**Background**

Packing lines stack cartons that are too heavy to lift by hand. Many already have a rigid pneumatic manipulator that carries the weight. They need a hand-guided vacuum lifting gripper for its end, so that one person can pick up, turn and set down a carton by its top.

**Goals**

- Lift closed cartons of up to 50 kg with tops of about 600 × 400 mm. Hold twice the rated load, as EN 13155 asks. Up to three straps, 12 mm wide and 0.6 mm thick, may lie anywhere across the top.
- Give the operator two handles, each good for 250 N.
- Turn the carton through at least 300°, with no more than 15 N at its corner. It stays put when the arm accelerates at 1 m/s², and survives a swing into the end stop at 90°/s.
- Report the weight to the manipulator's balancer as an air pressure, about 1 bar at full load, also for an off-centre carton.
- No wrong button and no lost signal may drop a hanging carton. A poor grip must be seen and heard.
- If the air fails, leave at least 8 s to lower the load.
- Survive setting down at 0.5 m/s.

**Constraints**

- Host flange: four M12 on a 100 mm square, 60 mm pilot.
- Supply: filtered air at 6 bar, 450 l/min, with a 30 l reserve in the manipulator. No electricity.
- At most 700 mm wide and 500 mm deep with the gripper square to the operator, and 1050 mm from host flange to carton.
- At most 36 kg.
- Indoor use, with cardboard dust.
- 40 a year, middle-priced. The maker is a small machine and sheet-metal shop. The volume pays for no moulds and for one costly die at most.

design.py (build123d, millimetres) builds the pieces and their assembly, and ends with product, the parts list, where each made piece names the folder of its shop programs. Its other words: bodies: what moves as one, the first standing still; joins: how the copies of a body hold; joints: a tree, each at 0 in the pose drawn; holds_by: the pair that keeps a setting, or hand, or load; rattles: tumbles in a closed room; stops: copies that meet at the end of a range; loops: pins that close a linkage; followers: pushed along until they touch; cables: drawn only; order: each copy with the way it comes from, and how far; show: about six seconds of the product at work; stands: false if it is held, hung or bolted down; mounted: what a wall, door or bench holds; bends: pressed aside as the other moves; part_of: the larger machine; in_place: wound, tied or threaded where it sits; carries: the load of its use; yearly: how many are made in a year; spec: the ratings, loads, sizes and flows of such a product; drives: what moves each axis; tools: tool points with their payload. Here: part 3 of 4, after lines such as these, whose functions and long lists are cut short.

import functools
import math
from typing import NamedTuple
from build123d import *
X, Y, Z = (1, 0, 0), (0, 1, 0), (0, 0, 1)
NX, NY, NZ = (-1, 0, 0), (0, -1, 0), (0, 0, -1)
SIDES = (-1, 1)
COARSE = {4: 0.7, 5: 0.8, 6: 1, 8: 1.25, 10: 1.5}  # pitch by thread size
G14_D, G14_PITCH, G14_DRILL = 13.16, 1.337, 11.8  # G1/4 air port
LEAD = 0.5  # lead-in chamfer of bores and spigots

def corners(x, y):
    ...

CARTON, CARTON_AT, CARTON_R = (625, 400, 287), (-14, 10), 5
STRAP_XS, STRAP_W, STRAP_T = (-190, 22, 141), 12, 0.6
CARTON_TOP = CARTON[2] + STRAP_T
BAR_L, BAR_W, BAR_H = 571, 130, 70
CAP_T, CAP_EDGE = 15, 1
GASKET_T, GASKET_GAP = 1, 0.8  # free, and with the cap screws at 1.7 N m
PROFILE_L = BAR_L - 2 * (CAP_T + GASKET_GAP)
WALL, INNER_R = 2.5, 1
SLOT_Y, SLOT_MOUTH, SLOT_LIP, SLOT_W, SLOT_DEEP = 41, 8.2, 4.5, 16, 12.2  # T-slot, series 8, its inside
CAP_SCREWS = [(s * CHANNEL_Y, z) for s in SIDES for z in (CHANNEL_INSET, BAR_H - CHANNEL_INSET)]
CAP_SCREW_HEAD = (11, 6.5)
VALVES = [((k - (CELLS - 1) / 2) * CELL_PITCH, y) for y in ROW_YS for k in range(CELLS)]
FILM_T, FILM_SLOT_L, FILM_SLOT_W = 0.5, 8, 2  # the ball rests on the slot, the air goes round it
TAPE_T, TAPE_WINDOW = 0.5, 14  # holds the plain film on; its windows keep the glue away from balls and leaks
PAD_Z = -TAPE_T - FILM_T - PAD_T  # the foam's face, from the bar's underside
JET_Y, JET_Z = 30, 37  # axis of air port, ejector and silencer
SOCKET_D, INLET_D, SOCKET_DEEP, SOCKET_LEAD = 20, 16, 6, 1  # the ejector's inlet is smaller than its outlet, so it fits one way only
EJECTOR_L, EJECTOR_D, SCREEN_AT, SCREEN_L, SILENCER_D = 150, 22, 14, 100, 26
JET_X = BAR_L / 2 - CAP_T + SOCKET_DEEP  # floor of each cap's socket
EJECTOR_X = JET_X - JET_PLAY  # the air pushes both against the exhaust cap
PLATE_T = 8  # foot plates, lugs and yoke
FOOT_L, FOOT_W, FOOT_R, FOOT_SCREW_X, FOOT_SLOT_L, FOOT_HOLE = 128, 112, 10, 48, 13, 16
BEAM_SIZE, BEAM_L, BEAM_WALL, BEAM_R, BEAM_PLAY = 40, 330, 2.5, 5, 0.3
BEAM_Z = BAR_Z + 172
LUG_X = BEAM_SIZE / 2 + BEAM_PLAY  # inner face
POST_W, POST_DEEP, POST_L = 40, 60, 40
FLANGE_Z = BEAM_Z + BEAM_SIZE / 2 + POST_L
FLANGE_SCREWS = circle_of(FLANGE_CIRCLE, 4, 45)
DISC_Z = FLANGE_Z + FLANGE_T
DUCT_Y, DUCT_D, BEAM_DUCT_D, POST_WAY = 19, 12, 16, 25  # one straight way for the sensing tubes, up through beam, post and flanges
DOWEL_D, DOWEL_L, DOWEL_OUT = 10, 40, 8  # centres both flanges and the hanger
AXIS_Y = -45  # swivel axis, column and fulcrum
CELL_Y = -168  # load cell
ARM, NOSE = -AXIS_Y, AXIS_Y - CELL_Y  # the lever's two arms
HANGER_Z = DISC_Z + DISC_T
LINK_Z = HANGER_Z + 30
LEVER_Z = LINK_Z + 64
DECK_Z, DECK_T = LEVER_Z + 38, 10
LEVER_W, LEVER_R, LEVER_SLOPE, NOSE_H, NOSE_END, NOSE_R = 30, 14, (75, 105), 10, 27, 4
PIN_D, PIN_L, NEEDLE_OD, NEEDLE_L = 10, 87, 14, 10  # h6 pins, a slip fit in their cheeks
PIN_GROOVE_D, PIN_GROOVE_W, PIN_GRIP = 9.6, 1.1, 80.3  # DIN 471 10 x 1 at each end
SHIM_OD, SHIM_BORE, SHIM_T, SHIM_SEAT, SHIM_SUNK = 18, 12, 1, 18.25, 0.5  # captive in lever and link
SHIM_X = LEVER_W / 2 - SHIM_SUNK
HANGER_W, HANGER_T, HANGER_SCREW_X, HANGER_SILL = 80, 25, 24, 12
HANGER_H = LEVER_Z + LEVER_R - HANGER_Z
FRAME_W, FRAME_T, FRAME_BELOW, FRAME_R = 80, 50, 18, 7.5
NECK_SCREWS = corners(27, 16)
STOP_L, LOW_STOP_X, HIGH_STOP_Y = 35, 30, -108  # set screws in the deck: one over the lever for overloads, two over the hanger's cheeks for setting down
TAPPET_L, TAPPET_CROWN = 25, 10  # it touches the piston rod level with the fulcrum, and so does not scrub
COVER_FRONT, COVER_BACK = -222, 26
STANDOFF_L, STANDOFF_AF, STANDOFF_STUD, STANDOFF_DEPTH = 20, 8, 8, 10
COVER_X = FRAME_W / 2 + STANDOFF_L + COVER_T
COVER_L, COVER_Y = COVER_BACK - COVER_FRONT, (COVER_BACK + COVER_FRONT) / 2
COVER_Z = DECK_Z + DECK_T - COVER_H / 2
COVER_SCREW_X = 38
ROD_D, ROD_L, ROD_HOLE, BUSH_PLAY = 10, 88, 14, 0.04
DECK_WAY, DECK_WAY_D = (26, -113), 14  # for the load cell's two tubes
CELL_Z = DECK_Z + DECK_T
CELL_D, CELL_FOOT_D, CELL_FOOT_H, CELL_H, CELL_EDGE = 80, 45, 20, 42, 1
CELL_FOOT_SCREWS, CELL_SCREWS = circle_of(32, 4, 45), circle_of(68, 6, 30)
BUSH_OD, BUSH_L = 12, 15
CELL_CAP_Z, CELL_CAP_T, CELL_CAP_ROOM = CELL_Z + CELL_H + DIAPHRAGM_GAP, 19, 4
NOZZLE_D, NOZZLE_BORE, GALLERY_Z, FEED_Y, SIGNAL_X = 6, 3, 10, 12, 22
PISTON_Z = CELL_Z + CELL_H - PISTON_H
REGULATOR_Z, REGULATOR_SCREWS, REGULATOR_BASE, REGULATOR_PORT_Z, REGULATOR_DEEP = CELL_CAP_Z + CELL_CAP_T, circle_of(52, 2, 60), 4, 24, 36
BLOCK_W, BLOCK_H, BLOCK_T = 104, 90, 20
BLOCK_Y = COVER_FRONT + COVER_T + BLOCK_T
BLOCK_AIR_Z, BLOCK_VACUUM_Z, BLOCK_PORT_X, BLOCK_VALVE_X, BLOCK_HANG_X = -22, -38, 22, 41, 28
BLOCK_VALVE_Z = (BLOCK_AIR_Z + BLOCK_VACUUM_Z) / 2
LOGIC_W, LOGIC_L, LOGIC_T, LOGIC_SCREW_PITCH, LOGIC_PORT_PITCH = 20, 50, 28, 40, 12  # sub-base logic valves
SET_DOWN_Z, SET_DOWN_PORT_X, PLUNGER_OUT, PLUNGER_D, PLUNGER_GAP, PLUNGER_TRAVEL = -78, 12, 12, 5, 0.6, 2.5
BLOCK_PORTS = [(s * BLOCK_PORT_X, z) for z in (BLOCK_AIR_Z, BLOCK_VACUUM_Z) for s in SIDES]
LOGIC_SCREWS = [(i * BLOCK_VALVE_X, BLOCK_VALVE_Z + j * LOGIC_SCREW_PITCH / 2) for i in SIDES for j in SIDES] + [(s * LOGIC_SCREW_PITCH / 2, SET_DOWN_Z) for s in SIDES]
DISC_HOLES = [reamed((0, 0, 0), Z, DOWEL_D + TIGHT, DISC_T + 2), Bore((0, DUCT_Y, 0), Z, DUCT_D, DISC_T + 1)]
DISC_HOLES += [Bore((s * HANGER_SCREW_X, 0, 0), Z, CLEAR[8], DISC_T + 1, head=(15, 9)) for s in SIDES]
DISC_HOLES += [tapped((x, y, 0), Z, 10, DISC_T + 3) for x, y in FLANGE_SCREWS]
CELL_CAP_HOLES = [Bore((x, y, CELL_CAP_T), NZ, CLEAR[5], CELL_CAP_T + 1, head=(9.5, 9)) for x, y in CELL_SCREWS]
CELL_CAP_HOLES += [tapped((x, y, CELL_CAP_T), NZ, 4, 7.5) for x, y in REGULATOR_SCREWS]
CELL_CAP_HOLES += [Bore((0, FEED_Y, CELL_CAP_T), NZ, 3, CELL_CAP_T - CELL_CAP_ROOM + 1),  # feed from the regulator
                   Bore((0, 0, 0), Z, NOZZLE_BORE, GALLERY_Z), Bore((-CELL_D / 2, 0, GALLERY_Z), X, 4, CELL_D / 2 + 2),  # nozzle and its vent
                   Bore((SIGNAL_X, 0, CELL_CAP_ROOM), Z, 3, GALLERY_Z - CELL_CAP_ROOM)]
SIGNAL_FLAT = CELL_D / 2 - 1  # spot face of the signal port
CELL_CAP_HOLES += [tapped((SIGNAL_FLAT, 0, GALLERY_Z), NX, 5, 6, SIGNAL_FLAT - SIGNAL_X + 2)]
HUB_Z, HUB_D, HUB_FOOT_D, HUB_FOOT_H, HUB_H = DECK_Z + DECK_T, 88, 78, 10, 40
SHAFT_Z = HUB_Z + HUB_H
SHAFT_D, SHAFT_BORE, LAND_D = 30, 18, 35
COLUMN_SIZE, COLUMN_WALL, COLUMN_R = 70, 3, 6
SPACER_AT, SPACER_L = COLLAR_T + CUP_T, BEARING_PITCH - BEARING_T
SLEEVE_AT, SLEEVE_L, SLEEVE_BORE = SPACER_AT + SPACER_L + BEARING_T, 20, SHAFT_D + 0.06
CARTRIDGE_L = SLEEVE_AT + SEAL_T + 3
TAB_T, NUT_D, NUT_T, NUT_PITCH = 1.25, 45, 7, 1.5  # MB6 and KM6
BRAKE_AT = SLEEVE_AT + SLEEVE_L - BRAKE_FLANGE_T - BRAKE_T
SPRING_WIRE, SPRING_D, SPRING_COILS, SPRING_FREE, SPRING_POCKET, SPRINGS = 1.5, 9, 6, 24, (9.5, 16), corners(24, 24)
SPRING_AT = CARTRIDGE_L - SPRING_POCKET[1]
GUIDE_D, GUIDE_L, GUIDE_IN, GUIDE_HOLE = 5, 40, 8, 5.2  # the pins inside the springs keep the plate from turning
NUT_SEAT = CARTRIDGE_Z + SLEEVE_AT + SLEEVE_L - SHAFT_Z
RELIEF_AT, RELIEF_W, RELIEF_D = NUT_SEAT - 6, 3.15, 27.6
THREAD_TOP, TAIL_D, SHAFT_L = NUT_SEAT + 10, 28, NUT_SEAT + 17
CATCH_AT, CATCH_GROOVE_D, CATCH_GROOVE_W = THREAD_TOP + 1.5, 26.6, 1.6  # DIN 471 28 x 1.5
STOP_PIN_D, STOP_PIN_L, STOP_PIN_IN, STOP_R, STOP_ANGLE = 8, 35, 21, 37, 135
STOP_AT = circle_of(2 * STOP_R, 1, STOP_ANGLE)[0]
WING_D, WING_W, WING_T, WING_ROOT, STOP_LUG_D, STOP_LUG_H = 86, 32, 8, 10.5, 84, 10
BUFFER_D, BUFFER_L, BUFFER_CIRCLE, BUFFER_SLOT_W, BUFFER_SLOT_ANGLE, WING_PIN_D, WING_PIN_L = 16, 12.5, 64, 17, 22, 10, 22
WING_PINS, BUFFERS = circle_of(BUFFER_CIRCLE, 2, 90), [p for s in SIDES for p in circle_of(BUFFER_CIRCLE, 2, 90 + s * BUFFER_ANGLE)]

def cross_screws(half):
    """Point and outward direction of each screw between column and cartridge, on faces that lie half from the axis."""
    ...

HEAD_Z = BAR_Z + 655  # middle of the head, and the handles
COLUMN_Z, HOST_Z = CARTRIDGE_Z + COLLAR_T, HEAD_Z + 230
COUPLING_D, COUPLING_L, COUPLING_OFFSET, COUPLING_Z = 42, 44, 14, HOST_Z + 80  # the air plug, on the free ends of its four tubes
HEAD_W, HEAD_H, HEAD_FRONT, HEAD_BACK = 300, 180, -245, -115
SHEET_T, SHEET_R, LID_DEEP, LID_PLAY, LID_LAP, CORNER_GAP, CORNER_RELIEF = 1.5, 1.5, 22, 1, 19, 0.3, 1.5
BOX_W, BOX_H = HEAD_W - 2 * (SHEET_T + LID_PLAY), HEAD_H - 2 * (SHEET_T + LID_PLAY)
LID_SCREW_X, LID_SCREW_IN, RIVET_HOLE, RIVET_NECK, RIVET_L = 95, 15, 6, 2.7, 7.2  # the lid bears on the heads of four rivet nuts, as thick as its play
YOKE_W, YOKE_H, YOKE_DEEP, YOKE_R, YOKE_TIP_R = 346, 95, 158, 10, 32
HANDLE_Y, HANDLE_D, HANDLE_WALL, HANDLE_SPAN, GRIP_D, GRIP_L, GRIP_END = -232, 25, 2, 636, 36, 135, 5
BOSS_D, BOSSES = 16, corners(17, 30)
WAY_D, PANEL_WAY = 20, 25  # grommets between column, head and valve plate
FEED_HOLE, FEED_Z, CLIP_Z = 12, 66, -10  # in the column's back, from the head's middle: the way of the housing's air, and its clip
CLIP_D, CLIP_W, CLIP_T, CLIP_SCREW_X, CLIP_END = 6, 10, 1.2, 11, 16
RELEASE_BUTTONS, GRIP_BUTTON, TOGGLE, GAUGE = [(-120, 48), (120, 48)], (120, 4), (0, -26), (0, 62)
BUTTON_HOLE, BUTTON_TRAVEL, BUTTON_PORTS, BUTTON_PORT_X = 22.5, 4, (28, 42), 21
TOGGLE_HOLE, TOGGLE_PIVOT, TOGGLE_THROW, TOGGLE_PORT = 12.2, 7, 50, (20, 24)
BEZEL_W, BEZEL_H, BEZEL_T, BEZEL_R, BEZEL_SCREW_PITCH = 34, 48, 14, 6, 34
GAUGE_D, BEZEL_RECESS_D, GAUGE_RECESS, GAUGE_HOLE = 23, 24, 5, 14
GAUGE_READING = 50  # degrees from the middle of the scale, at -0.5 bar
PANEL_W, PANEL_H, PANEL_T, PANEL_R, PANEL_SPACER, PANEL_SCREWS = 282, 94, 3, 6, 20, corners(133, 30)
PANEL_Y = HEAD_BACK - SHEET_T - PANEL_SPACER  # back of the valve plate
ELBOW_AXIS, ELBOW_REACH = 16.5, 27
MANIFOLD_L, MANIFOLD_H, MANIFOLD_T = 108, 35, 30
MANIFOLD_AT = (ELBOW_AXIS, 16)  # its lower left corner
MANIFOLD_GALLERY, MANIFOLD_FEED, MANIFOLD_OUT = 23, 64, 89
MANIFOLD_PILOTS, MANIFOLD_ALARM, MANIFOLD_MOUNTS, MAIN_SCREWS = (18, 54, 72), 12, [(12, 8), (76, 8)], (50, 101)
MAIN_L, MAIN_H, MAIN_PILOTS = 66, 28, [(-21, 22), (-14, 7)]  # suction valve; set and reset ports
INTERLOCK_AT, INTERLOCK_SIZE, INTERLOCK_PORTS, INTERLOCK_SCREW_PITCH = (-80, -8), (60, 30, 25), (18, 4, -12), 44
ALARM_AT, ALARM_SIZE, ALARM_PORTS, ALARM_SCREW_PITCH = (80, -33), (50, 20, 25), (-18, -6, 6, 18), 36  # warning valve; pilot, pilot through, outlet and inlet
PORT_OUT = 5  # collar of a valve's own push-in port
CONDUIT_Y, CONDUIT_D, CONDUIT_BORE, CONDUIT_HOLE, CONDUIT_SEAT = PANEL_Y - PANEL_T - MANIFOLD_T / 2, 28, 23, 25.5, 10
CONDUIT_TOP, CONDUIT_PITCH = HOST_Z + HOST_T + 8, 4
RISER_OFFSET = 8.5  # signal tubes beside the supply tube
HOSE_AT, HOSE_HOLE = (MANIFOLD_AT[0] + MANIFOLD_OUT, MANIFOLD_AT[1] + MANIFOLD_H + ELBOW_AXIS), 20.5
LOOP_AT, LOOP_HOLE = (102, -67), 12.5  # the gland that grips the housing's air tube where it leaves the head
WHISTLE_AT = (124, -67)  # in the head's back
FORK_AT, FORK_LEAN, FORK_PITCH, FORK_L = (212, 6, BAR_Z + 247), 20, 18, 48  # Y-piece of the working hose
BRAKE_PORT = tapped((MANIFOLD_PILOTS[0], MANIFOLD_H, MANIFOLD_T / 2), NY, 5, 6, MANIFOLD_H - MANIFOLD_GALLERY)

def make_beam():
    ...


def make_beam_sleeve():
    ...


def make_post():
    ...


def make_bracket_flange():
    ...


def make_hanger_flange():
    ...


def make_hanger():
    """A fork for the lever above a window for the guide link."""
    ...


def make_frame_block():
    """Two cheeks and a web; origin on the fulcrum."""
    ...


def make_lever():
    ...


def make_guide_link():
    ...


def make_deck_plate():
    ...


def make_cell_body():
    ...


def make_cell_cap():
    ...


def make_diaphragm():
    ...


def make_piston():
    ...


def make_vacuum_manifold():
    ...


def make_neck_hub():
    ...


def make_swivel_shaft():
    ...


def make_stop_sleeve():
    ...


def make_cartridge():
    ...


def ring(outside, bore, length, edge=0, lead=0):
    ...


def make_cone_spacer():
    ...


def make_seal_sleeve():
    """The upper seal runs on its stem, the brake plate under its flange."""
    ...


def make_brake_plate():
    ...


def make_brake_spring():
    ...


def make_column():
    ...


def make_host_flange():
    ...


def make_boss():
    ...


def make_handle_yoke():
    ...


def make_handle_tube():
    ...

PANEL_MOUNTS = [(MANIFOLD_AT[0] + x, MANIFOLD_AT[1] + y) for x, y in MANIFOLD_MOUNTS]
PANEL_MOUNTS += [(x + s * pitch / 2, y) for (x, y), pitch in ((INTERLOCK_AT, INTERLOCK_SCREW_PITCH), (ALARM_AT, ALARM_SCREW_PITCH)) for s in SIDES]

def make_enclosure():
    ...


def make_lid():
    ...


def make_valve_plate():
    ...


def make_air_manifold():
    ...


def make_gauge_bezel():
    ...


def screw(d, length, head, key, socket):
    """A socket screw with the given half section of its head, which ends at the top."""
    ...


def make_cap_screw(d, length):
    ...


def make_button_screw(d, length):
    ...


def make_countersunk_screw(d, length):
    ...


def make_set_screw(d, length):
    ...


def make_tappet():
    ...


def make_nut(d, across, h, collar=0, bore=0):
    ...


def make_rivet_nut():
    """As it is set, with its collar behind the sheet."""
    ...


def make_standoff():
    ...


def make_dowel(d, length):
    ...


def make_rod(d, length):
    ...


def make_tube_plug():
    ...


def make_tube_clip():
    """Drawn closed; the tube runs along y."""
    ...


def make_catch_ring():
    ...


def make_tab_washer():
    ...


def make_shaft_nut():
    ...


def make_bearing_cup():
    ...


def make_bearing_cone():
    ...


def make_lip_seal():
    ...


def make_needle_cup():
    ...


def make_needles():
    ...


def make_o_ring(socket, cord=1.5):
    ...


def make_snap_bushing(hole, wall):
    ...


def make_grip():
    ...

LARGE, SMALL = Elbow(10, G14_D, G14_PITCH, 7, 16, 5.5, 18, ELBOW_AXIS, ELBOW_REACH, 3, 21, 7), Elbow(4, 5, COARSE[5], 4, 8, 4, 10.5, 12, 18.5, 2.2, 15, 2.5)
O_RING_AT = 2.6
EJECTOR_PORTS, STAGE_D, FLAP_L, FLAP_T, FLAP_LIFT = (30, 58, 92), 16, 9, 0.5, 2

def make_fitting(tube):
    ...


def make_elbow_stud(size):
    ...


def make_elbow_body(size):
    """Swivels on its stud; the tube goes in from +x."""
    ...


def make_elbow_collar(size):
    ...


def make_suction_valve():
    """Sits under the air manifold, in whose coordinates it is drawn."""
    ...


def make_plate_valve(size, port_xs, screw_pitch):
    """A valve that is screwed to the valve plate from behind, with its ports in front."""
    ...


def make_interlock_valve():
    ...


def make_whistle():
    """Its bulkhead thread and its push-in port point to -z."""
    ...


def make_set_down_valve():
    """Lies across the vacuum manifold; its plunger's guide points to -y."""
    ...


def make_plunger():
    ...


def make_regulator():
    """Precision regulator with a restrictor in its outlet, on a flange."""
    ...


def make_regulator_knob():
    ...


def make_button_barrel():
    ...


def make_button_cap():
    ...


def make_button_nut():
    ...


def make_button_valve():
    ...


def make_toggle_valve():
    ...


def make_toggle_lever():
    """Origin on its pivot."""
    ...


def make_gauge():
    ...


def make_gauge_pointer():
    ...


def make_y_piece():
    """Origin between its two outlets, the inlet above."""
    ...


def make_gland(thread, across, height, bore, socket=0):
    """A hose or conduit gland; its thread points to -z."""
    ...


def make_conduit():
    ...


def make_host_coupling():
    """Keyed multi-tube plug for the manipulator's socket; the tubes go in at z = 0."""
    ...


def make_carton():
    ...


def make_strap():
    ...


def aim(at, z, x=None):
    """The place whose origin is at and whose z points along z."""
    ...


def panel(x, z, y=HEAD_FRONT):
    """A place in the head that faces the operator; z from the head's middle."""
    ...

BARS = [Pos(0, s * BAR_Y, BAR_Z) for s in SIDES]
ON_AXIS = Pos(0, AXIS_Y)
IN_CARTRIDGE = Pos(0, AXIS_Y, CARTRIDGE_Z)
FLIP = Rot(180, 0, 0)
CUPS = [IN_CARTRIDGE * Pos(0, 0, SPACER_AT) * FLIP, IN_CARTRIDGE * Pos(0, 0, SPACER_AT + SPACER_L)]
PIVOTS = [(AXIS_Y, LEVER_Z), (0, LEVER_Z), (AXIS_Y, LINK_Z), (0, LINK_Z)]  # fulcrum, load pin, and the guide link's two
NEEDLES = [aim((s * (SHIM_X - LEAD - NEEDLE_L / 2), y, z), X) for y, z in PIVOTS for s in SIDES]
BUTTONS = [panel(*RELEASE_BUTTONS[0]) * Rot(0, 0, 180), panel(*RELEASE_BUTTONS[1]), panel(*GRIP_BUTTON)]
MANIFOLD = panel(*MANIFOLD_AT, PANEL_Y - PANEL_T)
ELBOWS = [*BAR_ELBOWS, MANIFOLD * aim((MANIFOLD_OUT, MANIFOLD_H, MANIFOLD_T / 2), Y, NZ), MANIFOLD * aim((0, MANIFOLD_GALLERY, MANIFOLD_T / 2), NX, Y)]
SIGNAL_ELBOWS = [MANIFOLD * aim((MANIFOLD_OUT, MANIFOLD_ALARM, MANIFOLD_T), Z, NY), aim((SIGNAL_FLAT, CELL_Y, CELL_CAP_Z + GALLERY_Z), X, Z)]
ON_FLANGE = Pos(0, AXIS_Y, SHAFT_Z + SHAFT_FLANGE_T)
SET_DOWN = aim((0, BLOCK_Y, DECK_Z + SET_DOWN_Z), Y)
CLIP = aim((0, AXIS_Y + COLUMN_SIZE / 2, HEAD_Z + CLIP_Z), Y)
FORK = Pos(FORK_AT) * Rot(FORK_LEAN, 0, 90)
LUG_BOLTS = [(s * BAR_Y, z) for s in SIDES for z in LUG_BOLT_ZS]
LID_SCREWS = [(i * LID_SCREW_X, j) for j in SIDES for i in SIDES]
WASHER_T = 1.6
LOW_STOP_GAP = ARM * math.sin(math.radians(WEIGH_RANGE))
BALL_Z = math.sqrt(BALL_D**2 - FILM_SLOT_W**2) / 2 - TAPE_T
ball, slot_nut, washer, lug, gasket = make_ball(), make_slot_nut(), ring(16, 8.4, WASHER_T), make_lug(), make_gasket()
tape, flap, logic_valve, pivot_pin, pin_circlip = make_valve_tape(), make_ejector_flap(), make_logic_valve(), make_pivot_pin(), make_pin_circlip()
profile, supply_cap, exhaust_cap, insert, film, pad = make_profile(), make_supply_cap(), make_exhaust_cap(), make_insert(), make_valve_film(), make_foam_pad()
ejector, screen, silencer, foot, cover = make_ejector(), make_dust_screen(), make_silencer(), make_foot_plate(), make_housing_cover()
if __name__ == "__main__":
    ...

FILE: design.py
    cup, cone, lip_seal, needle_cup, needles, shim = make_bearing_cup(), make_bearing_cone(), make_lip_seal(), make_needle_cup(), make_needles(), ring(SHIM_OD, SHIM_BORE, SHIM_T)
    stud, elbow, collar = make_elbow_stud(LARGE), make_elbow_body(LARGE), make_elbow_collar(LARGE)
    fitting_4, fitting_6, button_cap = make_fitting(4), make_fitting(6), make_button_cap()
    assembly = Compound(children=[
        ON_AXIS * Pos(0, 0, COLUMN_Z) * make_column(),  # Column-1
        ON_AXIS * Pos(0, 0, HOST_Z) * make_host_flange(),  # Host flange-1
        *[panel(x, z, AXIS_Y - COLUMN_SIZE / 2) * make_boss() for x, z in BOSSES],  # Boss
        panel(0, 0, AXIS_Y - COLUMN_SIZE / 2) * make_snap_bushing(WAY_D, COLUMN_WALL),  # Snap bushing-1
        CLIP * Pos(0, CLIP_Z - FEED_Z) * make_snap_bushing(FEED_HOLE, COLUMN_WALL),  # Feed bushing-1
        CLIP * make_tube_clip(),  # Tube clip-1
        CLIP * Pos(CLIP_SCREW_X, 0, 2 * CLIP_T) * make_button_screw(4, 8),  # Clip screw-1
        panel(0, 0, HEAD_BACK + PLATE_T) * make_handle_yoke(),  # Handle yoke-1
        *[panel(x, z, HEAD_BACK) * make_countersunk_screw(8, 20) for x, z in BOSSES],  # Yoke screw, thread lock
        *[aim((s * (YOKE_W / 2 - PLATE_T), HANDLE_Y, HEAD_Z), (s, 0, 0)) * make_handle_tube() for s in SIDES],  # Handle tube
        *[aim((s * (HANDLE_SPAN / 2 - GRIP_L), HANDLE_Y, HEAD_Z), (s, 0, 0)) * make_grip() for s in SIDES],  # Grip
        panel(0, 0, HEAD_BACK) * make_enclosure(),  # Enclosure-1
        *[aim((x, HEAD_FRONT + LID_SCREW_IN, HEAD_Z + s * BOX_H / 2), (0, 0, s)) * make_rivet_nut() for x, s in LID_SCREWS],  # Rivet nut
        panel(0, 0, HEAD_BACK - SHEET_T) * make_snap_bushing(WAY_D, SHEET_T),  # Head grommet-1
        panel(*LOOP_AT, HEAD_BACK) * FLIP * make_gland(12, 15, 20, 6.2),  # Tube gland-1
        panel(*WHISTLE_AT, HEAD_BACK) * FLIP * make_whistle(),  # Whistle-1
        *[panel(*p, HEAD_BACK - SHEET_T) * make_nut(12, 15, 3) for p in (LOOP_AT, WHISTLE_AT)],  # Tube gland nut
        panel(*HOSE_AT, HEAD_BACK) * FLIP * make_gland(20, 25, 26, 10.2),  # Hose gland-1
        panel(*HOSE_AT, HEAD_BACK - SHEET_T) * make_nut(20, 24, 3),  # Hose gland nut-1
        Pos(0, CONDUIT_Y, HEAD_Z + BOX_H / 2) * make_gland(25, 34, 30, 21.5, CONDUIT_D),  # Conduit gland-1
        Pos(0, CONDUIT_Y, HEAD_Z + BOX_H / 2 - SHEET_T) * FLIP * make_nut(25, 30, 3.5),  # Conduit gland nut-1
        Pos(0, CONDUIT_Y, HEAD_Z + BOX_H / 2 + CONDUIT_SEAT) * make_conduit(),  # Conduit-1
        Pos(0, CONDUIT_Y, COUPLING_Z) * make_host_coupling(),  # Host coupling-1
        *[panel(*p, HEAD_BACK - SHEET_T) * ring(10, 5.3, PANEL_SPACER) for p in PANEL_SCREWS],  # Plate spacer
        panel(0, 0, PANEL_Y) * make_valve_plate(),  # Valve plate-1
        panel(0, 0, PANEL_Y - PANEL_T) * make_snap_bushing(PANEL_WAY, PANEL_T),  # Plate bushing-1
        *[panel(*p, PANEL_Y - PANEL_T) * make_cap_screw(5, 30) for p in PANEL_SCREWS],  # Plate screw
        MANIFOLD * make_air_manifold(),  # Air manifold-1
        MANIFOLD * make_suction_valve(),  # Suction valve-1
        panel(*INTERLOCK_AT, PANEL_Y - PANEL_T) * make_interlock_valve(),  # Interlock valve-1
        panel(*ALARM_AT, PANEL_Y - PANEL_T) * make_plate_valve(ALARM_SIZE, ALARM_PORTS, ALARM_SCREW_PITCH),  # Warning valve-1
        *[panel(*p, PANEL_Y) * FLIP * make_button_screw(4, 10) for p in PANEL_MOUNTS],  # Mounting screw
        *[MANIFOLD * aim((x, -MAIN_H, MANIFOLD_T / 2), NY) * make_cap_screw(4, 35) for x in MAIN_SCREWS],  # Valve screw
        *[MANIFOLD * Pos(x, MANIFOLD_GALLERY, MANIFOLD_T) * fitting_4 for x in MANIFOLD_PILOTS[:2]],  # Pilot fitting
        MANIFOLD * aim(BRAKE_PORT.at, Y) * fitting_4,  # Pilot fitting-3
        MANIFOLD * Pos(MANIFOLD_PILOTS[2], MANIFOLD_GALLERY, MANIFOLD_T) * fitting_6,  # Cell line fitting-1
        *[place * make_elbow_stud(SMALL) for place in SIGNAL_ELBOWS],  # Signal elbow stud
        *[place * make_elbow_body(SMALL) for place in SIGNAL_ELBOWS],  # Signal elbow body
        *[place * make_elbow_collar(SMALL) for place in SIGNAL_ELBOWS],  # Signal elbow collar
        *[place * stud for place in ELBOWS[:3]],  # Elbow stud
        *[place * elbow for place in ELBOWS[:3]],  # Elbow body
        *[place * collar for place in ELBOWS[:3]],  # Elbow collar
        ELBOWS[3] * stud,  # Check valve stud-1
        ELBOWS[3] * elbow,  # Check valve body-1
        ELBOWS[3] * collar,  # Check valve collar-1
        panel(0, 0) * FLIP * make_lid(),  # Lid-1
        *[aim((x, HEAD_FRONT + LID_SCREW_IN, HEAD_Z + s * HEAD_H / 2), (0, 0, s)) * make_button_screw(4, 10) for x, s in LID_SCREWS],  # Lid screw
        *[place * make_button_barrel() for place in BUTTONS],  # Button barrel
        *[place * make_button_nut() for place in BUTTONS],  # Button nut
        *[place * make_button_valve() for place in BUTTONS],  # Button valve
        *[place * button_cap for place in BUTTONS[:2]],  # Release button
        BUTTONS[2] * button_cap,  # Suction button-1
        panel(*TOGGLE) * make_toggle_valve(),  # Toggle valve-1
        panel(*TOGGLE) * make_nut(12, 15, 2.5),  # Toggle nut-1
        panel(*TOGGLE) * Pos(0, 0, TOGGLE_PIVOT) * Rot(-TOGGLE_THROW / 2, 0, 0) * make_toggle_lever(),  # Toggle lever-1
        panel(*GAUGE) * make_gauge_bezel(),  # Gauge bezel-1
        *[panel(GAUGE[0], GAUGE[1] + s * BEZEL_SCREW_PITCH / 2, HEAD_FRONT + SHEET_T) * FLIP * make_button_screw(4, 8) for s in SIDES],  # Bezel screw
        panel(*GAUGE) * Pos(0, 0, BEZEL_T - GAUGE_RECESS) * make_gauge(),  # Vacuum gauge-1
        panel(*GAUGE) * Pos(0, 0, BEZEL_T - GAUGE_RECESS) * Rot(0, 0, GAUGE_READING) * make_gauge_pointer(),  # Gauge pointer-1
        panel(*GAUGE) * FLIP * fitting_4,  # Pilot fitting-4

        IN_CARTRIDGE * make_cartridge(),  # Bearing cartridge-1
        *[IN_CARTRIDGE * aim(at, way) * make_button_screw(6, 12) for at, way in cross_screws(COLUMN_SIZE / 2)],  # Cartridge screw, thread lock
        *[place * cup for place in CUPS],  # Bearing cup
        *[place * cone for place in CUPS],  # Bearing cone
        IN_CARTRIDGE * Pos(0, 0, SPACER_AT) * make_cone_spacer(),  # Cone spacer-1
        *[place * lip_seal for place in (IN_CARTRIDGE, IN_CARTRIDGE * Pos(0, 0, CARTRIDGE_L) * FLIP)],  # Lip seal
        *[IN_CARTRIDGE * Pos(*p, SPRING_AT - GUIDE_IN) * make_dowel(GUIDE_D, GUIDE_L) for p in SPRINGS],  # Guide pin
        *[IN_CARTRIDGE * Pos(*p, SPRING_AT) * make_brake_spring() for p in SPRINGS],  # Brake spring
        IN_CARTRIDGE * Pos(0, 0, BRAKE_AT) * make_brake_plate(),  # Brake plate-1
        IN_CARTRIDGE * Pos(*STOP_AT, STOP_PIN_IN) * FLIP * make_dowel(STOP_PIN_D, STOP_PIN_L),  # Stop pin-1
        ON_AXIS * Pos(0, 0, SHAFT_Z) * make_swivel_shaft(),  # Swivel shaft-1
        *[ON_AXIS * Pos(*p, SHAFT_Z) * make_rod(BUFFER_D, BUFFER_L) for p in BUFFERS],  # Stop buffer
        ON_FLANGE * make_stop_sleeve(),  # Stop sleeve-1
        *[ON_FLANGE * Pos(*p, WING_T) * FLIP * make_dowel(WING_PIN_D, WING_PIN_L) for p in WING_PINS],  # Wing pin
        IN_CARTRIDGE * Pos(0, 0, SLEEVE_AT) * make_seal_sleeve(),  # Seal sleeve-1
        ON_AXIS * Pos(0, 0, SHAFT_Z + NUT_SEAT) * make_tab_washer(),  # Tab washer-1
        ON_AXIS * Pos(0, 0, SHAFT_Z + NUT_SEAT + TAB_T) * make_shaft_nut(),  # Shaft nut-1
        ON_AXIS * Pos(0, 0, SHAFT_Z + CATCH_AT + 0.05) * make_catch_ring(),  # Catch ring-1
        ON_AXIS * Pos(0, 0, HUB_Z) * make_neck_hub(),  # Neck hub-1
        *[ON_FLANGE * Pos(*p) * make_cap_screw(8, 80) for p in NECK_SCREWS],  # Neck screw, thread lock

        Pos(0, COVER_Y, DECK_Z) * make_deck_plate(),  # Deck plate-1
        ON_AXIS * Pos(0, 0, LEVER_Z) * make_frame_block(),  # Frame block-1
        ON_AXIS * Pos(0, 0, LEVER_Z) * make_lever(),  # Weighing lever-1
        ON_AXIS * Pos(0, 0, LINK_Z) * make_guide_link(),  # Guide link-1
        Pos(0, 0, HANGER_Z) * make_hanger(),  # Hanger-1
        *[aim((-PIN_L / 2, y, z), X) * pivot_pin for y, z in PIVOTS],  # Pivot pin
        *[aim((s * (PIN_GRIP / 2 + 0.05), y, z), (s, 0, 0)) * pin_circlip for y, z in PIVOTS for s in SIDES],  # Pin circlip
        *[place * needle_cup for place in NEEDLES],  # Needle cup
        *[place * needles for place in NEEDLES],  # Needle cage
        *[aim((s * SHIM_X, y, z), (s, 0, 0)) * shim for y, z in PIVOTS for s in SIDES],  # Shim
        Pos(0, HIGH_STOP_Y, LEVER_Z + LEVER_R + STOP_L) * make_set_screw(6, STOP_L),  # Stop screw, thread lock-1
        *[Pos(s * LOW_STOP_X, 0, HANGER_Z + HANGER_H + LOW_STOP_GAP + STOP_L) * make_set_screw(6, STOP_L) for s in SIDES],  # Stop screw, thread lock
        Pos(0, CELL_Y, LEVER_Z - TAPPET_L) * FLIP * make_tappet(),  # Tappet screw-1
        Pos(0, CELL_Y, LEVER_Z - LEVER_R) * FLIP * make_nut(8, 13, 4),  # Tappet nut-1
        Pos(0, CELL_Y, CELL_Z) * make_cell_body(),  # Cell body-1
        *[Pos(0, CELL_Y, CELL_Z + LEAD + k * (BUSH_L + LEAD)) * ring(BUSH_OD, ROD_D + BUSH_PLAY, BUSH_L, 0.3) for k in range(2)],  # Piston bush
        Pos(0, CELL_Y, PISTON_Z) * make_piston(),  # Piston-1
        Pos(0, CELL_Y, LEVER_Z) * make_rod(ROD_D, ROD_L),  # Piston rod-1
        Pos(0, CELL_Y, CELL_Z + CELL_H) * make_diaphragm(),  # Diaphragm-1
        Pos(0, CELL_Y, CELL_CAP_Z) * make_cell_cap(),  # Cell cap-1
        *[Pos(x, CELL_Y + y, CELL_CAP_Z + CELL_CAP_T - CELL_CAP_HOLES[0].head[1]) * make_cap_screw(5, 20) for x, y in CELL_SCREWS],  # Cell screw, thread lock
        *[Pos(x, CELL_Y + y, DECK_Z) * FLIP * make_cap_screw(5, 20) for x, y in CELL_FOOT_SCREWS],  # Cell screw, thread lock
        Pos(0, CELL_Y, REGULATOR_Z) * make_regulator(),  # Regulator-1
        Pos(0, CELL_Y, REGULATOR_Z) * make_regulator_knob(),  # Regulator knob-1
        *[Pos(x, CELL_Y + y, REGULATOR_Z + REGULATOR_BASE) * make_button_screw(4, 10) for x, y in REGULATOR_SCREWS],  # Mounting screw
        aim((0, CELL_Y - REGULATOR_DEEP / 2, REGULATOR_Z + REGULATOR_PORT_Z), NY) * fitting_6,  # Cell line fitting-2
        Pos(0, BLOCK_Y, DECK_Z) * make_vacuum_manifold(),  # Vacuum manifold-1
        *[Pos(s * BLOCK_HANG_X, BLOCK_Y - BLOCK_T / 2, DECK_Z + DECK_T) * make_cap_screw(5, 20) for s in SIDES],  # Cell screw, thread lock
        *[aim((BLOCK_W / 2, BLOCK_Y - BLOCK_T / 2, DECK_Z + z), X) * screw(10, 8, [(10, 0)], 5, 4) for z in (BLOCK_AIR_Z, BLOCK_VACUUM_Z)],  # Port plug
        *[aim((x, BLOCK_Y, DECK_Z + z), Y) * fitting_6 for x, z in BLOCK_PORTS[:2]],  # Cell line fitting
        *[aim((x, BLOCK_Y, DECK_Z + z), Y) * fitting_4 for x, z in BLOCK_PORTS[2:]],  # Pilot fitting
        aim((-BLOCK_VALVE_X, BLOCK_Y, DECK_Z + BLOCK_VALVE_Z), Y) * logic_valve,  # Vacuum sensing valve-1
        aim((BLOCK_VALVE_X, BLOCK_Y, DECK_Z + BLOCK_VALVE_Z), Y) * logic_valve,  # Blow-off valve-1
        SET_DOWN * make_set_down_valve(),  # Set-down valve-1
        SET_DOWN * aim((0, 0, PLUNGER_OUT), NY) * make_plunger(),  # Set-down plunger-1
        *[aim((x, BLOCK_Y + LOGIC_T, DECK_Z + z), Y) * make_cap_screw(4, 35) for x, z in LOGIC_SCREWS],  # Valve screw
        *[aim((s * FRAME_W / 2, AXIS_Y, COVER_Z), (s, 0, 0)) * make_standoff() for s in SIDES],  # Cover standoff
        *[aim((s * COVER_X, COVER_Y, COVER_Z), (-s, 0, 0)) * cover for s in SIDES],  # Housing cover
        *[aim((s * COVER_X, AXIS_Y, COVER_Z), (s, 0, 0)) * make_button_screw(5, 10) for s in SIDES],  # Cover screw
        *[aim((s * COVER_SCREW_X, COVER_FRONT, COVER_Z), NY) * make_button_screw(5, 10) for s in SIDES],  # Cover screw

        Pos(0, 0, DISC_Z) * make_hanger_flange(),  # Hanger flange-1
        Pos(0, 0, DISC_Z - DOWEL_OUT) * make_dowel(DOWEL_D, DOWEL_L),  # Centring pin-1
        *[Pos(s * HANGER_SCREW_X, 0, DISC_Z + DISC_HOLES[2].head[1]) * FLIP * make_cap_screw(8, 30) for s in SIDES],  # Hanger screw, thread lock
        Pos(0, 0, FLANGE_Z) * make_bracket_flange(),  # Bracket flange-1
        *[Pos(*p, FLANGE_Z) * FLIP * make_cap_screw(10, 30) for p in FLANGE_SCREWS],  # Flange screw, thread lock
        Pos(0, 0, FLANGE_Z - POST_L) * make_post(),  # Post-1
        Pos(0, 0, BEAM_Z) * make_beam(),  # Beam-1
        *[aim((-BEAM_SIZE / 2, y, z), X) * make_beam_sleeve() for y, z in LUG_BOLTS],  # Beam sleeve
        *[aim((0, s * BEAM_L / 2, BEAM_Z), (0, s, 0)) * make_tube_plug() for s in SIDES],  # Beam plug
        Pos(0, DUCT_Y, BEAM_Z - BEAM_SIZE / 2) * FLIP * make_snap_bushing(BEAM_DUCT_D, BEAM_WALL),  # Beam bushing-1
        *[bar * Pos(0, 0, BAR_H) * foot for bar in BARS],  # Foot plate
        *[bar * aim((x, 0, BAR_H + PLATE_T), X) * lug for bar in BARS for x in (-LUG_X - PLATE_T, LUG_X)],  # Lug
        *[aim((s * (LUG_X + PLATE_T), y, z), (s, 0, 0)) * washer for s in (1, -1) for y, z in LUG_BOLTS],  # Washer
        *[aim((LUG_X + PLATE_T + WASHER_T, y, z), X) * make_cap_screw(8, 70) for y, z in LUG_BOLTS],  # Lug bolt
        *[aim((-LUG_X - PLATE_T - WASHER_T, y, z), NX) * make_nut(8, 13, 6.8, 2.4) for y, z in LUG_BOLTS],  # Lug nut
        *[bar * Pos(*p, BAR_H + PLATE_T) * washer for bar in BARS for p in corners(FOOT_SCREW_X, SLOT_Y)],  # Washer
        *[bar * Pos(*p, BAR_H + PLATE_T + WASHER_T) * make_button_screw(8, 20) for bar in BARS for p in corners(FOOT_SCREW_X, SLOT_Y)],  # Foot screw, thread lock
        *[bar * Pos(*p, BAR_H - SLOT_LIP) * slot_nut for bar in BARS for p in corners(FOOT_SCREW_X, SLOT_Y)],  # Slot nut

        *[bar * profile for bar in BARS],  # Profile
        *[bar * Pos(*p, BALL_Z) * ball for bar in BARS for p in VALVES],  # Valve ball
        *[bar * Pos(0, 0, -TAPE_T) * tape for bar in BARS],  # Valve tape
        *[bar * Pos(0, 0, -TAPE_T - FILM_T) * film for bar in BARS],  # Valve film
        *[bar * Pos(0, 0, PAD_Z) * pad for bar in BARS],  # Foam pad
        *[bar * Pos(0, 0, WALL) * insert for bar in BARS],  # Insert
        *[bar * aim((x, 0, 0), X) * gasket for bar in BARS for x in [(s * (PROFILE_L + GASKET_GAP) - GASKET_T) / 2 for s in SIDES]],  # Gasket
        *[bar * aim((BAR_L / 2 - CAP_T, 0, 0), X) * supply_cap for bar in BARS],  # Supply cap
        *[bar * aim((CAP_T - BAR_L / 2, 0, 0), NX, NY) * exhaust_cap for bar in BARS],  # Exhaust cap
        *[bar * aim((s * (BAR_L / 2 - CAP_SCREW_HEAD[1]), y, z), (s, 0, 0)) * make_cap_screw(6, 20) for bar in BARS for s in SIDES for y, z in CAP_SCREWS],  # End cap screw, thread lock
        *[bar * aim((EJECTOR_X, JET_Y, JET_Z), NX) * ejector for bar in BARS],  # Ejector
        *[bar * aim((EJECTOR_X - port + FLAP_L / 2 + FLAP_T, JET_Y, JET_Z), NX) * flap for bar in BARS for port in EJECTOR_PORTS],  # Ejector flap
        *[bar * aim((EJECTOR_X, JET_Y, JET_Z), NX) * screen for bar in BARS],  # Dust screen
        *[bar * aim((-JET_X, JET_Y, JET_Z), X) * silencer for bar in BARS],  # Silencer
        *[bar * aim((EJECTOR_X - O_RING_AT, JET_Y, JET_Z), X) * make_o_ring(INLET_D) for bar in BARS],  # Inlet O-ring
        *[bar * aim((x, JET_Y, JET_Z), X) * make_o_ring(SOCKET_D) for bar in BARS for x in (EJECTOR_X - EJECTOR_L + O_RING_AT, O_RING_AT - JET_X)],  # O-ring
        *[bar * Pos(0, 0, BAR_H) * fitting_4 for bar in BARS],  # Pilot fitting
        FORK * make_y_piece(),  # Y-piece-1
        Pos(*CARTON_AT, CARTON_TOP) * make_carton(),  # Carton-1
        *[Pos(x, CARTON_AT[1], CARTON_TOP - CARTON[2] / 2) * make_strap() for x in STRAP_XS],  # Strap
    ])


# ---------------------------------------------------------------- product
def copies(name, *numbers):
    return [f"{name}-{n}" for n in numbers]


def span(name, first, last):
    return copies(name, *range(first, last + 1))


def one(*names):
    return [f"{name}-1" for name in names]


def made(folder, material, finish, *threads):
    return {"folder": folder, "material": material, "finish": finish, **({"threads": list(threads)} if threads else {})}


def bought(name, material, finish, grams, *threads, **more):
    return {"bought": name, "material": material, "finish": finish, "grams": grams, **({"threads": list(threads)} if threads else {}), **more}


def thread(male, d, pitch, start, end):
    """A thread between two points, or between two heights on the z axis."""
    a, b = [list(p) if isinstance(p, tuple) else [0, 0, p] for p in (start, end)]
    return {"male": male, "d": d, "pitch": pitch, "from": a, "to": b}


def tube(d, *stations):
    """Black polyurethane tube along straight runs between (body, x, y, z) corners, which it rounds at a little over three diameters."""
    points = [Vector(s[1:]) for s in stations]
    ways = [(b - a).normalized() for a, b in zip(points, points[1:])]
    through = [[stations[0][0], list(points[0]), list(ways[0])]]
    for station, corner, before, after in zip(stations[1:], points[1:], ways, ways[1:]):
        cut = (3 * d + 0.5) * math.tan(math.radians(before.get_angle(after)) / 2)
        through += [[station[0], list(corner - before * cut), list(before)]] if cut > 0.1 else []
        through += [[station[0], list(corner + after * cut), list(after)]]
    return {"d": d, "finish": "black rubber", "through": [*through, [stations[-1][0], list(points[-1]), list(ways[-1])]]}


def hose(d, *stations):
    """A hose that hangs in the air through (body, x, y, z) stations; it runs straight between the first two and the last two."""
    points = [Vector(s[1:]) for s in stations]
    ways = [points[1] - points[0]] * 2 + [b - a for a, b in zip(points[1:-3], points[3:-1])] + [points[-1] - points[-2]] * 2
    return {"d": d, "finish": "black rubber", "through": [[s[0], list(p), list(way.normalized())] for s, p, way in zip(stations, points, ways)]}


def run(body, *points, z=0):
    return [(body, x, y, z + h) for x, y, h in points]


def in_head(*points):
    return run("column", *points, z=HEAD_Z)


def under_deck(*points):
    return run("swivel", *points, z=DECK_Z)


def joined(*runs):
    """One tube of several runs, each of which starts where the one before ends."""
    return {**runs[0], "through": [station for part in runs[:-1] for station in part["through"][:-1]] + runs[-1]["through"]}


def at_way(lane, y):
    """A point of a 4 mm tube where it runs level between the head and the column."""
    return (lane[0], y, lane[1] + LANE_RISE)


def through_shaft(lane, y):
    """A 4 mm tube in the hollow shaft, from the head down into the frame block's fork and forward to y."""
    x, back = lane
    return [*in_head(at_way(lane, AXIS_Y + back)), *under_deck((x, AXIS_Y + back, LANE_LOW - back), (x, y, LANE_LOW - back))]


def riser(way):
    """A signal tube beside the supply tube, from its bend in the head up through the conduit to the plug."""
    heights = (RISER_Z, CONDUIT_TOP + 8 - HEAD_Z, RISER_TOP - 20, RISER_TOP)
    return [(r * way[0], CONDUIT_Y + r * way[1], z) for r, z in zip((RISER_OFFSET, RISER_OFFSET, COUPLING_OFFSET, COUPLING_OFFSET), heights)]


def hairpin(x):
    """The bottom of a loop that lets the lid come 120 mm off the head with its tubes on, from the back leg to the front leg."""
    return [(x, LOOP_BACK, LOOP_LOW), (x, LOOP_FRONT, LOOP_LOW)]


def fork_port(side, height):
    return tuple((FORK * Pos(side * FORK_PITCH / 2, 0, height)).position)


def elbow_port(place, out):
    return tuple((place * Pos(ELBOW_REACH + out, 0, ELBOW_AXIS)).position)


PILOT_XS = [MANIFOLD_AT[0] + x for x in MANIFOLD_PILOTS]
PILOT_Y, PILOT_Z = PANEL_Y - PANEL_T - MANIFOLD_T - 10, MANIFOLD_AT[1] + MANIFOLD_GALLERY
MAIN_PORTS = [(MANIFOLD_AT[0] + MANIFOLD_L - MAIN_L, PANEL_Y - PANEL_T - z, MANIFOLD_AT[1] + y) for y, z in MAIN_PILOTS]
LOCK_XS, LOCK_Y, LOCK_Z = [INTERLOCK_AT[0] + x for x in INTERLOCK_PORTS], PANEL_Y - PANEL_T - INTERLOCK_SIZE[2], INTERLOCK_AT[1]
BUTTON_X, (BUTTON_FRONT, BUTTON_REAR) = GRIP_BUTTON[0] - BUTTON_PORT_X + PORT_OUT, [HEAD_FRONT + y for y in BUTTON_PORTS]
RELEASE_Z, TOGGLE_X, TOGGLE_Y = RELEASE_BUTTONS[0][1], TOGGLE_PORT[0] - PORT_OUT, HEAD_FRONT + TOGGLE_PORT[1]
LOOP_BACK, LOOP_FRONT, LOOP_LOW, LOOP_HIGH = -198, -226, -72, 81
RISER_Z, RISER_TOP = 66, COUPLING_Z + 5 - HEAD_Z
ALARM_XS, ALARM_Y, ALARM_Z, ALARM_TURN = [ALARM_AT[0] + x for x in ALARM_PORTS], PANEL_Y - PANEL_T - ALARM_SIZE[2], ALARM_AT[1], -183
ALARM_IN = (MANIFOLD_AT[0] + MANIFOLD_OUT, PANEL_Y - PANEL_T - MANIFOLD_T - SMALL.axis, MANIFOLD_AT[1] + MANIFOLD_ALARM - SMALL.reach + 6)
# Places of the six tubes side by side in the hollow shaft, where they only twist
FEED_LANE, RESET_LANE, REQUEST_LANE, GAUGE_LANE, LOAD_LANE, GRIPPED_LANE = (0, 5.2), (4.6, -0.4), (0, -0.4), (-4.6, -0.4), (2.3, -4.8), (-2.3, -4.8)
LANE_RISE, LANE_LOW = 2.4, -13.8
FEED_DOWN, FEED_LOW, CLIP_Y = AXIS_Y + FEED_LANE[1], LANE_LOW - FEED_LANE[1], AXIS_Y + COLUMN_SIZE / 2 + CLIP_D / 2 + CLIP_T
LOGIC_Y, LOGIC_HIGH, LOGIC_LOW = BLOCK_Y + LOGIC_T, BLOCK_VALVE_Z + LOGIC_PORT_PITCH / 2, BLOCK_VALVE_Z - LOGIC_PORT_PITCH / 2
REGULATOR_IN = (0, CELL_Y - REGULATOR_DEEP / 2 - 12, REGULATOR_Z + REGULATOR_PORT_Z)
TOGGLE_WAY = Vector(NY).rotate(Axis.X, -TOGGLE_THROW / 2)
SIGNAL_OUT = (SIGNAL_FLAT + SMALL.axis, CELL_Y, CELL_CAP_Z + GALLERY_Z + SMALL.reach - 6)
CELL_FEED_UP, CELL_SIGNAL_UP = (DECK_WAY[0], DECK_WAY[1] - 2.5), (DECK_WAY[0], DECK_WAY[1] + 3.5)

YELLOW, GREY, BLUE = "#e3a30b paint", "#dededa paint", "#17275a paint"
STEEL, ALUMINIUM = "mild steel S235", "aluminium 6061-T6"
BEARING, NEEDLE = "taper roller bearing 32006, 30 x 55 x 17", "drawn cup needle bearing HK1010, 10 x 14 x 10"
ELBOW, CHECK, SMALL_ELBOW = "push-in elbow G1/4, 10 mm tube, swivelling, 10 bar", "non-return valve, elbow G1/4, 10 mm tube, 10 bar", "push-in elbow M5, 4 mm tube, swivelling, 10 bar"
PUSH_VALVE, TOGGLE_VALVE = "pneumatic push button 22 mm with 3/2 valve, spring return, 4 mm ports", "pneumatic toggle switch M12, 3/2 valve with detent, 4 mm ports"
REGULATOR, DIAL = "precision regulator 0.1 to 2 bar, flanged, with outlet restrictor and key-locked knob", "miniature vacuum gauge 23, -1 to +0.6 bar, M5"
EJECTOR = "three-stage vacuum ejector cartridge with non-return flaps, 6 bar, 200 l/min in, 350 l/min suction, 80 l/min at -0.4 bar, -0.7 bar"
SET_DOWN_VALVE = "3/2 plunger valve, normally closed, spring return, 2.5 mm stroke, 6 N, 4 mm ports"
M5_STUD, G14_STUD = thread(True, 5, 0.8, 0, -4), thread(True, G14_D, G14_PITCH, 0, -7)


def mount_threads(pitch):
    return [thread(False, 4, COARSE[4], (s * pitch / 2, 0, 0), (s * pitch / 2, 0, 9)) for s in SIDES]


def put(names, way=None, travel=30):
    return {"put": names if isinstance(names, list) else [names], **({"from": list(way), "travel": travel} if way else {})}


def group(name, *steps):
    return {"group": name, "steps": list(steps)}


def bar_steps(n):
    """One gripper bar, built on the bench."""
    count = len(VALVES)
    return [group(f"jet {n}", put([f"Ejector-{n}", *span("Ejector flap", 3 * n - 2, 3 * n)]), put(f"Dust screen-{n}", NX, 150), put(f"Inlet O-ring-{n}", X), put(f"O-ring-{2 * n - 1}", NX),
                  put(f"Silencer-{n}", NX), put(f"O-ring-{2 * n}", NX)),
            group(f"bar {n}", put(f"Profile-{n}"), put(f"Valve tape-{n}", NZ), put(span("Valve ball", (n - 1) * count + 1, n * count), NZ), put(f"Valve film-{n}", NZ), put(f"Insert-{n}", X, 550),
                  put(span("Slot nut", 4 * n - 3, 4 * n - 2), NX, 265), put(span("Slot nut", 4 * n - 1, 4 * n), X, 265),
                  put(f"Gasket-{2 * n - 1}", NX), put(f"Exhaust cap-{n}", NX), put(span("End cap screw, thread lock", 8 * n - 7, 8 * n - 4), NX),
                  put(f"@jet {n}", X, 570), put(f"Gasket-{2 * n}", X), put(f"Supply cap-{n}", X), put(span("End cap screw, thread lock", 8 * n - 3, 8 * n), X),
                  put(f"Foam pad-{n}", NZ), put([f"Elbow {part}-{n}" for part in ("stud", "body", "collar")], X), put(f"Pilot fitting-{6 + n}", Z),
                  group(f"foot {n}", put(f"Foot plate-{n}"), put(span("Lug", 2 * n - 1, 2 * n), Z)), put(f"@foot {n}", Z),
                  put(span("Washer", 4 * n + 5, 4 * n + 8), Z), put(span("Foot screw, thread lock", 4 * n - 3, 4 * n), Z)),
            put(f"@bar {n}", NZ, 60)]


def bearing_steps(first):
    """Four needle bearings pressed into the lever or the link from both sides, and a shim over each."""
    return [step for n in range(first, first + 4) for step in (put([f"Needle cup-{n}", f"Needle cage-{n}"], NX if n % 2 else X), put(f"Shim-{n}", NX if n % 2 else X))]


def pin_steps(n):
    return [put(f"Pivot pin-{n}", X, 90), put(f"Pin circlip-{2 * n - 1}", NX, 10), put(f"Pin circlip-{2 * n}", X, 10)]


def button_steps(n, cap):
    return [put([f"Button barrel-{n}", cap], NY), put(f"Button nut-{n}", Y), put(f"Button valve-{n}", Y)]


product = {
    "name": "Hand-guided vacuum lifting gripper for cartons",
    "yearly": 40,
    "part_of": "pneumatic manipulator",
    "stands": False,
    "mounted": ["Host flange-1"],
    "pieces": {
        "Column": made("column", STEEL, YELLOW),
        "Host flange": made("host_flange", STEEL, YELLOW),
        "Boss": made("boss", STEEL, YELLOW),
        "Handle yoke": made("handle_yoke", STEEL, YELLOW),
        "Handle tube": made("handle_tube", STEEL, YELLOW),
        "Enclosure": made("enclosure", "steel DC01", GREY),
        "Lid": made("lid", "steel DC01", GREY),
        "Valve plate": made("valve_plate", "aluminium 5052-H32", "aluminium"),
        "Air manifold": made("air_manifold", ALUMINIUM, "aluminium"),
        "Gauge bezel": made("gauge_bezel", ALUMINIUM, GREY),
        "Bearing cartridge": made("cartridge", ALUMINIUM, YELLOW),
        "Cone spacer": made("cone_spacer", "alloy steel 42CrMo4", "steel"),
        "Brake plate": made("brake_plate", "phenolic laminate", "#6b4226 plastic"),
        "Seal sleeve": made("seal_sleeve", "alloy steel 42CrMo4", "steel"),
        "Swivel shaft": made("swivel_shaft", "alloy steel 42CrMo4", YELLOW, thread(True, SHAFT_D, NUT_PITCH, THREAD_TOP, RELIEF_AT + RELIEF_W)),
        "Neck hub": made("neck_hub", ALUMINIUM, YELLOW),
        "Deck plate": made("deck_plate", ALUMINIUM, "aluminium"),
        "Frame block": made("frame_block", ALUMINIUM, "aluminium"),
        "Weighing lever": made("lever", ALUMINIUM, "aluminium", thread(False, 8, COARSE[8], (0, -NOSE, -LEVER_R), (0, -NOSE, NOSE_H - LEVER_R))),
        "Guide link": made("guide_link", ALUMINIUM, "aluminium"),
        "Hanger": made("hanger", ALUMINIUM, "aluminium"),
        "Hanger flange": made("hanger_flange", ALUMINIUM, YELLOW),
        "Cell body": made("cell_body", ALUMINIUM, "aluminium"),
        "Cell cap": made("cell_cap", ALUMINIUM, "aluminium"),
        "Piston": made("piston", ALUMINIUM, "aluminium"),
        "Diaphragm": made("diaphragm", "rubber NBR", "black rubber"),
        "Vacuum manifold": made("vacuum_manifold", ALUMINIUM, "black anodised aluminium"),
        "Housing cover": made("housing_cover", "aluminium 5052-H32", "aluminium"),
        "Bracket flange": made("bracket_flange", STEEL, YELLOW),
        "Post": made("post", STEEL, YELLOW),
        "Beam": made("beam", STEEL, YELLOW),
        "Foot plate": made("foot_plate", STEEL, YELLOW),
        "Lug": made("lug", STEEL, YELLOW),
        "Profile": made("profile", "aluminium 6063-T6", "aluminium"),
        "Supply cap": made("supply_cap", ALUMINIUM, BLUE),
        "Exhaust cap": made("exhaust_cap", ALUMINIUM, BLUE),
        "Gasket": made("gasket", "rubber NBR", "black rubber"),
        "Insert": made("insert", "foam", "#55585c plastic"),  # rigid closed-cell PVC
        "Valve film": made("valve_film", "PET", "#c8c8c8 plastic"),
        "Foam pad": made("foam_pad", "foam", "#3a3a3a rubber"),  # soft cellular EPDM
        "Beam sleeve": made("beam_sleeve", STEEL, YELLOW),
        "Valve tape": made("valve_tape", "PET", "#e8e8e0 plastic"),
        "Stop sleeve": made("stop_sleeve", "alloy steel 42CrMo4", YELLOW),
        "Brake spring": made("brake_spring", "spring steel", "steel"),

        "Yoke screw, thread lock": {"bought": "ISO10642 M8x20"},
        "Plate screw": {"bought": "ISO4762 M5x30"},
        "Mounting screw": {"bought": "ISO7380 M4x10"},
        "Valve screw": {"bought": "ISO4762 M4x35"},
        "Lid screw": {"bought": "ISO7380 M4x10", "finish": "zinc steel"},
        "Bezel screw": {"bought": "ISO7380 M4x8", "finish": "zinc steel"},
        "Clip screw": {"bought": "ISO7380 M4x8", "finish": "zinc steel"},
        "Cartridge screw, thread lock": {"bought": "ISO7380 M6x12", "finish": "zinc steel"},
        "Neck screw, thread lock": {"bought": "ISO4762 M8x80", "finish": "zinc steel"},
        "Stop screw, thread lock": {"bought": "ISO4026 M6x35"},
        "Tappet screw": bought("socket set screw M8 x 25 with oval point, 45H", "hardened steel, 45 HRC", "blackened steel", 7, thread(True, 8, COARSE[8], 0, 1 - TAPPET_L)),
        "Tappet nut": {"bought": "ISO4035 M8"},
        "Cell screw, thread lock": {"bought": "ISO4762 M5x20"},
        "Cover screw": {"bought": "ISO7380 M5x10"},
        "Hanger screw, thread lock": {"bought": "ISO4762 M8x30"},
        "Flange screw, thread lock": {"bought": "ISO4762 M10x30", "finish": "zinc steel"},
        "Lug bolt": {"bought": "ISO4762 M8x70", "finish": "zinc steel"},
        "Lug nut": {"bought": "ISO7040 M8"},
        "Washer": {"bought": "ISO7089 M8"},
        "Foot screw, thread lock": {"bought": "ISO7380 M8x20", "finish": "zinc steel"},
        "End cap screw, thread lock": {"bought": "ISO4762 M6x20", "finish": "zinc steel"},
        "Rivet nut": bought("blind rivet nut M4, flat head, sheet 0.5-3, steel", "zinc steel", "zinc steel", 1.38, thread(False, 4, COARSE[4], -RIVET_NECK, -RIVET_L), set=True),
        "Valve ball": {"bought": "BALL 4", "material": "stainless steel 420", "rattles": True},  # check valves: loose in their bores, the air lifts them onto their seats; they have no joints
        "O-ring": {"bought": "ORING 17x1.5", "material": "rubber NBR"},
        "Inlet O-ring": {"bought": "ORING 13x1.5", "material": "rubber NBR"},
        "Slot nut": bought("T-slot nut for profile, slot 8, M8, drop-in with ball, steel", "mild steel", "zinc steel", 12.6, thread(False, 8, 1.25, 1.2, -6.4)),
        "Plate spacer": bought("aluminium round spacer M5 x 20, plain, outside 10", "aluminium", "aluminium", 3),
        "Cover standoff": bought("male-female hexagon standoff M5 x 20 + 8, 8 across flats, brass", "brass", "nickel", 9, thread(True, 5, 0.8, -1.2, -STANDOFF_STUD),
                                 thread(False, 5, 0.8, STANDOFF_L, STANDOFF_L - STANDOFF_DEPTH)),
        "Port plug": bought("taper screw plug DIN906 M10x1, steel, hexagon socket 5", STEEL, "blackened steel", 3.9, thread(True, 10, 1, 0, -8)),
        "Pivot pin": bought("hardened pivot pin 10 h6 x 87, ground, with two circlip grooves", "hardened steel, 60 HRC", "ground steel", 53),
        "Pin circlip": bought("shaft circlip DIN 471 10 x 1, groove 9.6 x 1.1", "spring steel", "blackened spring steel", 0.43),
        "Piston rod": bought("hardened linear shaft 10 h6 x 88, ground, hard chromed", "hardened steel, 60 HRC", "ground steel", 54),
        "Guide pin": bought("hardened dowel pin 5 m6 x 40, steel, ISO 8734", "hardened steel, 60 HRC", "ground steel", 6),
        "Wing pin": bought("hardened dowel pin 10 m6 x 22, steel, ISO 8734", "hardened steel, 60 HRC", "ground steel", 13),
        "Centring pin": bought("hardened dowel pin 10 m6 x 40, steel, ISO 8734", "hardened steel, 60 HRC", "ground steel", 25),
        "Stop pin": bought("hardened dowel pin 8 m6 x 35, steel, ISO 8734", "hardened steel, 60 HRC", "ground steel", 14),
        "Stop buffer": bought("solid polyurethane buffer 16 x 12.5, 85 Shore A", "polyurethane rubber", "#b5651d rubber", 3),
        "Shim": bought("shim ring 12 x 18 x 1, steel, DIN 988", "steel strip, cold rolled", "steel", 1.1),
        "Catch ring": bought("shaft circlip DIN 471 28 x 1.5, groove 26.6 x 1.6", "spring steel", "blackened spring steel", 3),
        "Tab washer": bought("tab washer MB6, DIN 5406, for a 30 mm shaft", "steel DC01", "steel", 8),
        "Shaft nut": bought("slotted lock nut KM6, M30 x 1.5, DIN 981", "steel C45", "steel", 43, thread(False, SHAFT_D, NUT_PITCH, 0, NUT_T)),
        "Bearing cup": bought(BEARING, "bearing steel 100Cr6", "ground steel", 56),
        "Bearing cone": bought(BEARING, "bearing steel 100Cr6", "ground steel", 114),
        "Needle cup": bought(NEEDLE, "case-hardened sheet steel", "bright steel", 2.3),
        "Needle cage": bought(NEEDLE, "bearing steel 100Cr6", "bright steel", 1.8),
        "Piston bush": bought("wrapped composite bush 10 x 12 x 15", "mild steel strip with sintered bronze and PTFE lining", "tin-plated steel", 3.9),
        "Lip seal": bought("rotary shaft seal 35 x 55 x 7, type A, nbr", "rubber", "black rubber", 17),
        "Grip": bought("rubber handle grip 36 x 135 for 25 mm tube", "rubber", "#26272b rubber", 80),
        "Beam plug": bought("tube end plug or cap, plug for tube 40 x 40 x 1-2.5", "polyethylene", "black plastic", 9),
        "Snap bushing": bought("snap bushing for a 20 mm hole, 17 clear, 3 mm panel", "pa66", "black plastic", 1),
        "Plate bushing": bought("snap bushing for a 25 mm hole, 22 clear, 3 mm panel", "pa66", "black plastic", 1.3),
        "Beam bushing": bought("snap bushing for a 16 mm hole, 13 clear, 2.5 mm panel", "pa66", "black plastic", 0.7),
        "Feed bushing": bought("snap bushing for a 12 mm hole, 9 clear, 3 mm panel", "pa66", "black plastic", 0.5),
        "Tube clip": bought("nylon P-clip 6 mm, 10 wide, M4, black", "pa6", "black plastic", 0.65, flexible=True),
        "Head grommet": bought("snap bushing for a 20 mm hole, 17 clear, 1.5 mm panel", "pa66", "black plastic", 0.9),
        "Tube gland": bought("cable gland M12 x 1.5, cable 3 to 6.5 mm, nylon, IP68", "pa6", "black plastic", 4, thread(True, 12, 1.5, 0, -8)),
        "Tube gland nut": bought("hex lock nut M12x1.5, 15 across flats, 3 high", "brass", "nickel", 2, thread(False, 12, 1.5, 0, 3)),
        "Hose gland": bought("cable gland M20 x 1.5, cable 7 to 13 mm, nylon, IP68", "pa6", "black plastic", 13, thread(True, 20, 1.5, 0, -8)),
        "Hose gland nut": bought("hex lock nut M20x1.5, 24 across flats, 3 high", "brass", "nickel", 5, thread(False, 20, 1.5, 0, 3)),
        "Conduit gland": bought("conduit gland M25 x 1.5 for corrugated conduit 28", "pa6", "black plastic", 20, thread(True, 25, 1.5, 0, -8)),
        "Conduit gland nut": bought("hex lock nut M25x1.5, 30 across flats, 3.5 high", "brass", "nickel", 8, thread(False, 25, 1.5, 0, 3.5)),
        "Conduit": bought("corrugated conduit 28 x 23, polyamide", "pa6", "black plastic", 16),
        "Host coupling": bought("multi-tube air coupling plug, keyed, one 10 mm and three 4 mm push-in ports", "pbt", "black plastic", 75),
        "Pilot fitting": bought("push-in pneumatic fitting M5, 4 mm tube, straight, 10 bar", "brass", "nickel", 7.7, M5_STUD),
        "Cell line fitting": bought("push-in pneumatic fitting M5, 6 mm tube, straight, 10 bar", "brass", "nickel", 11, M5_STUD),
        "Elbow stud": bought(ELBOW, "brass", "nickel", 14.3, G14_STUD),
        "Elbow body": bought(ELBOW, "pbt", "black plastic", 9),
        "Elbow collar": bought(ELBOW, "pom", "blue plastic", 0.6),
        "Check valve stud": bought(CHECK, "brass", "nickel", 18, G14_STUD),
        "Check valve body": bought(CHECK, "pbt", "black plastic", 9),
        "Check valve collar": bought(CHECK, "pom", "blue plastic", 0.6),
        "Signal elbow stud": bought(SMALL_ELBOW, "brass", "nickel", 2.5, M5_STUD),
        "Signal elbow body": bought(SMALL_ELBOW, "pbt", "black plastic", 2.4),
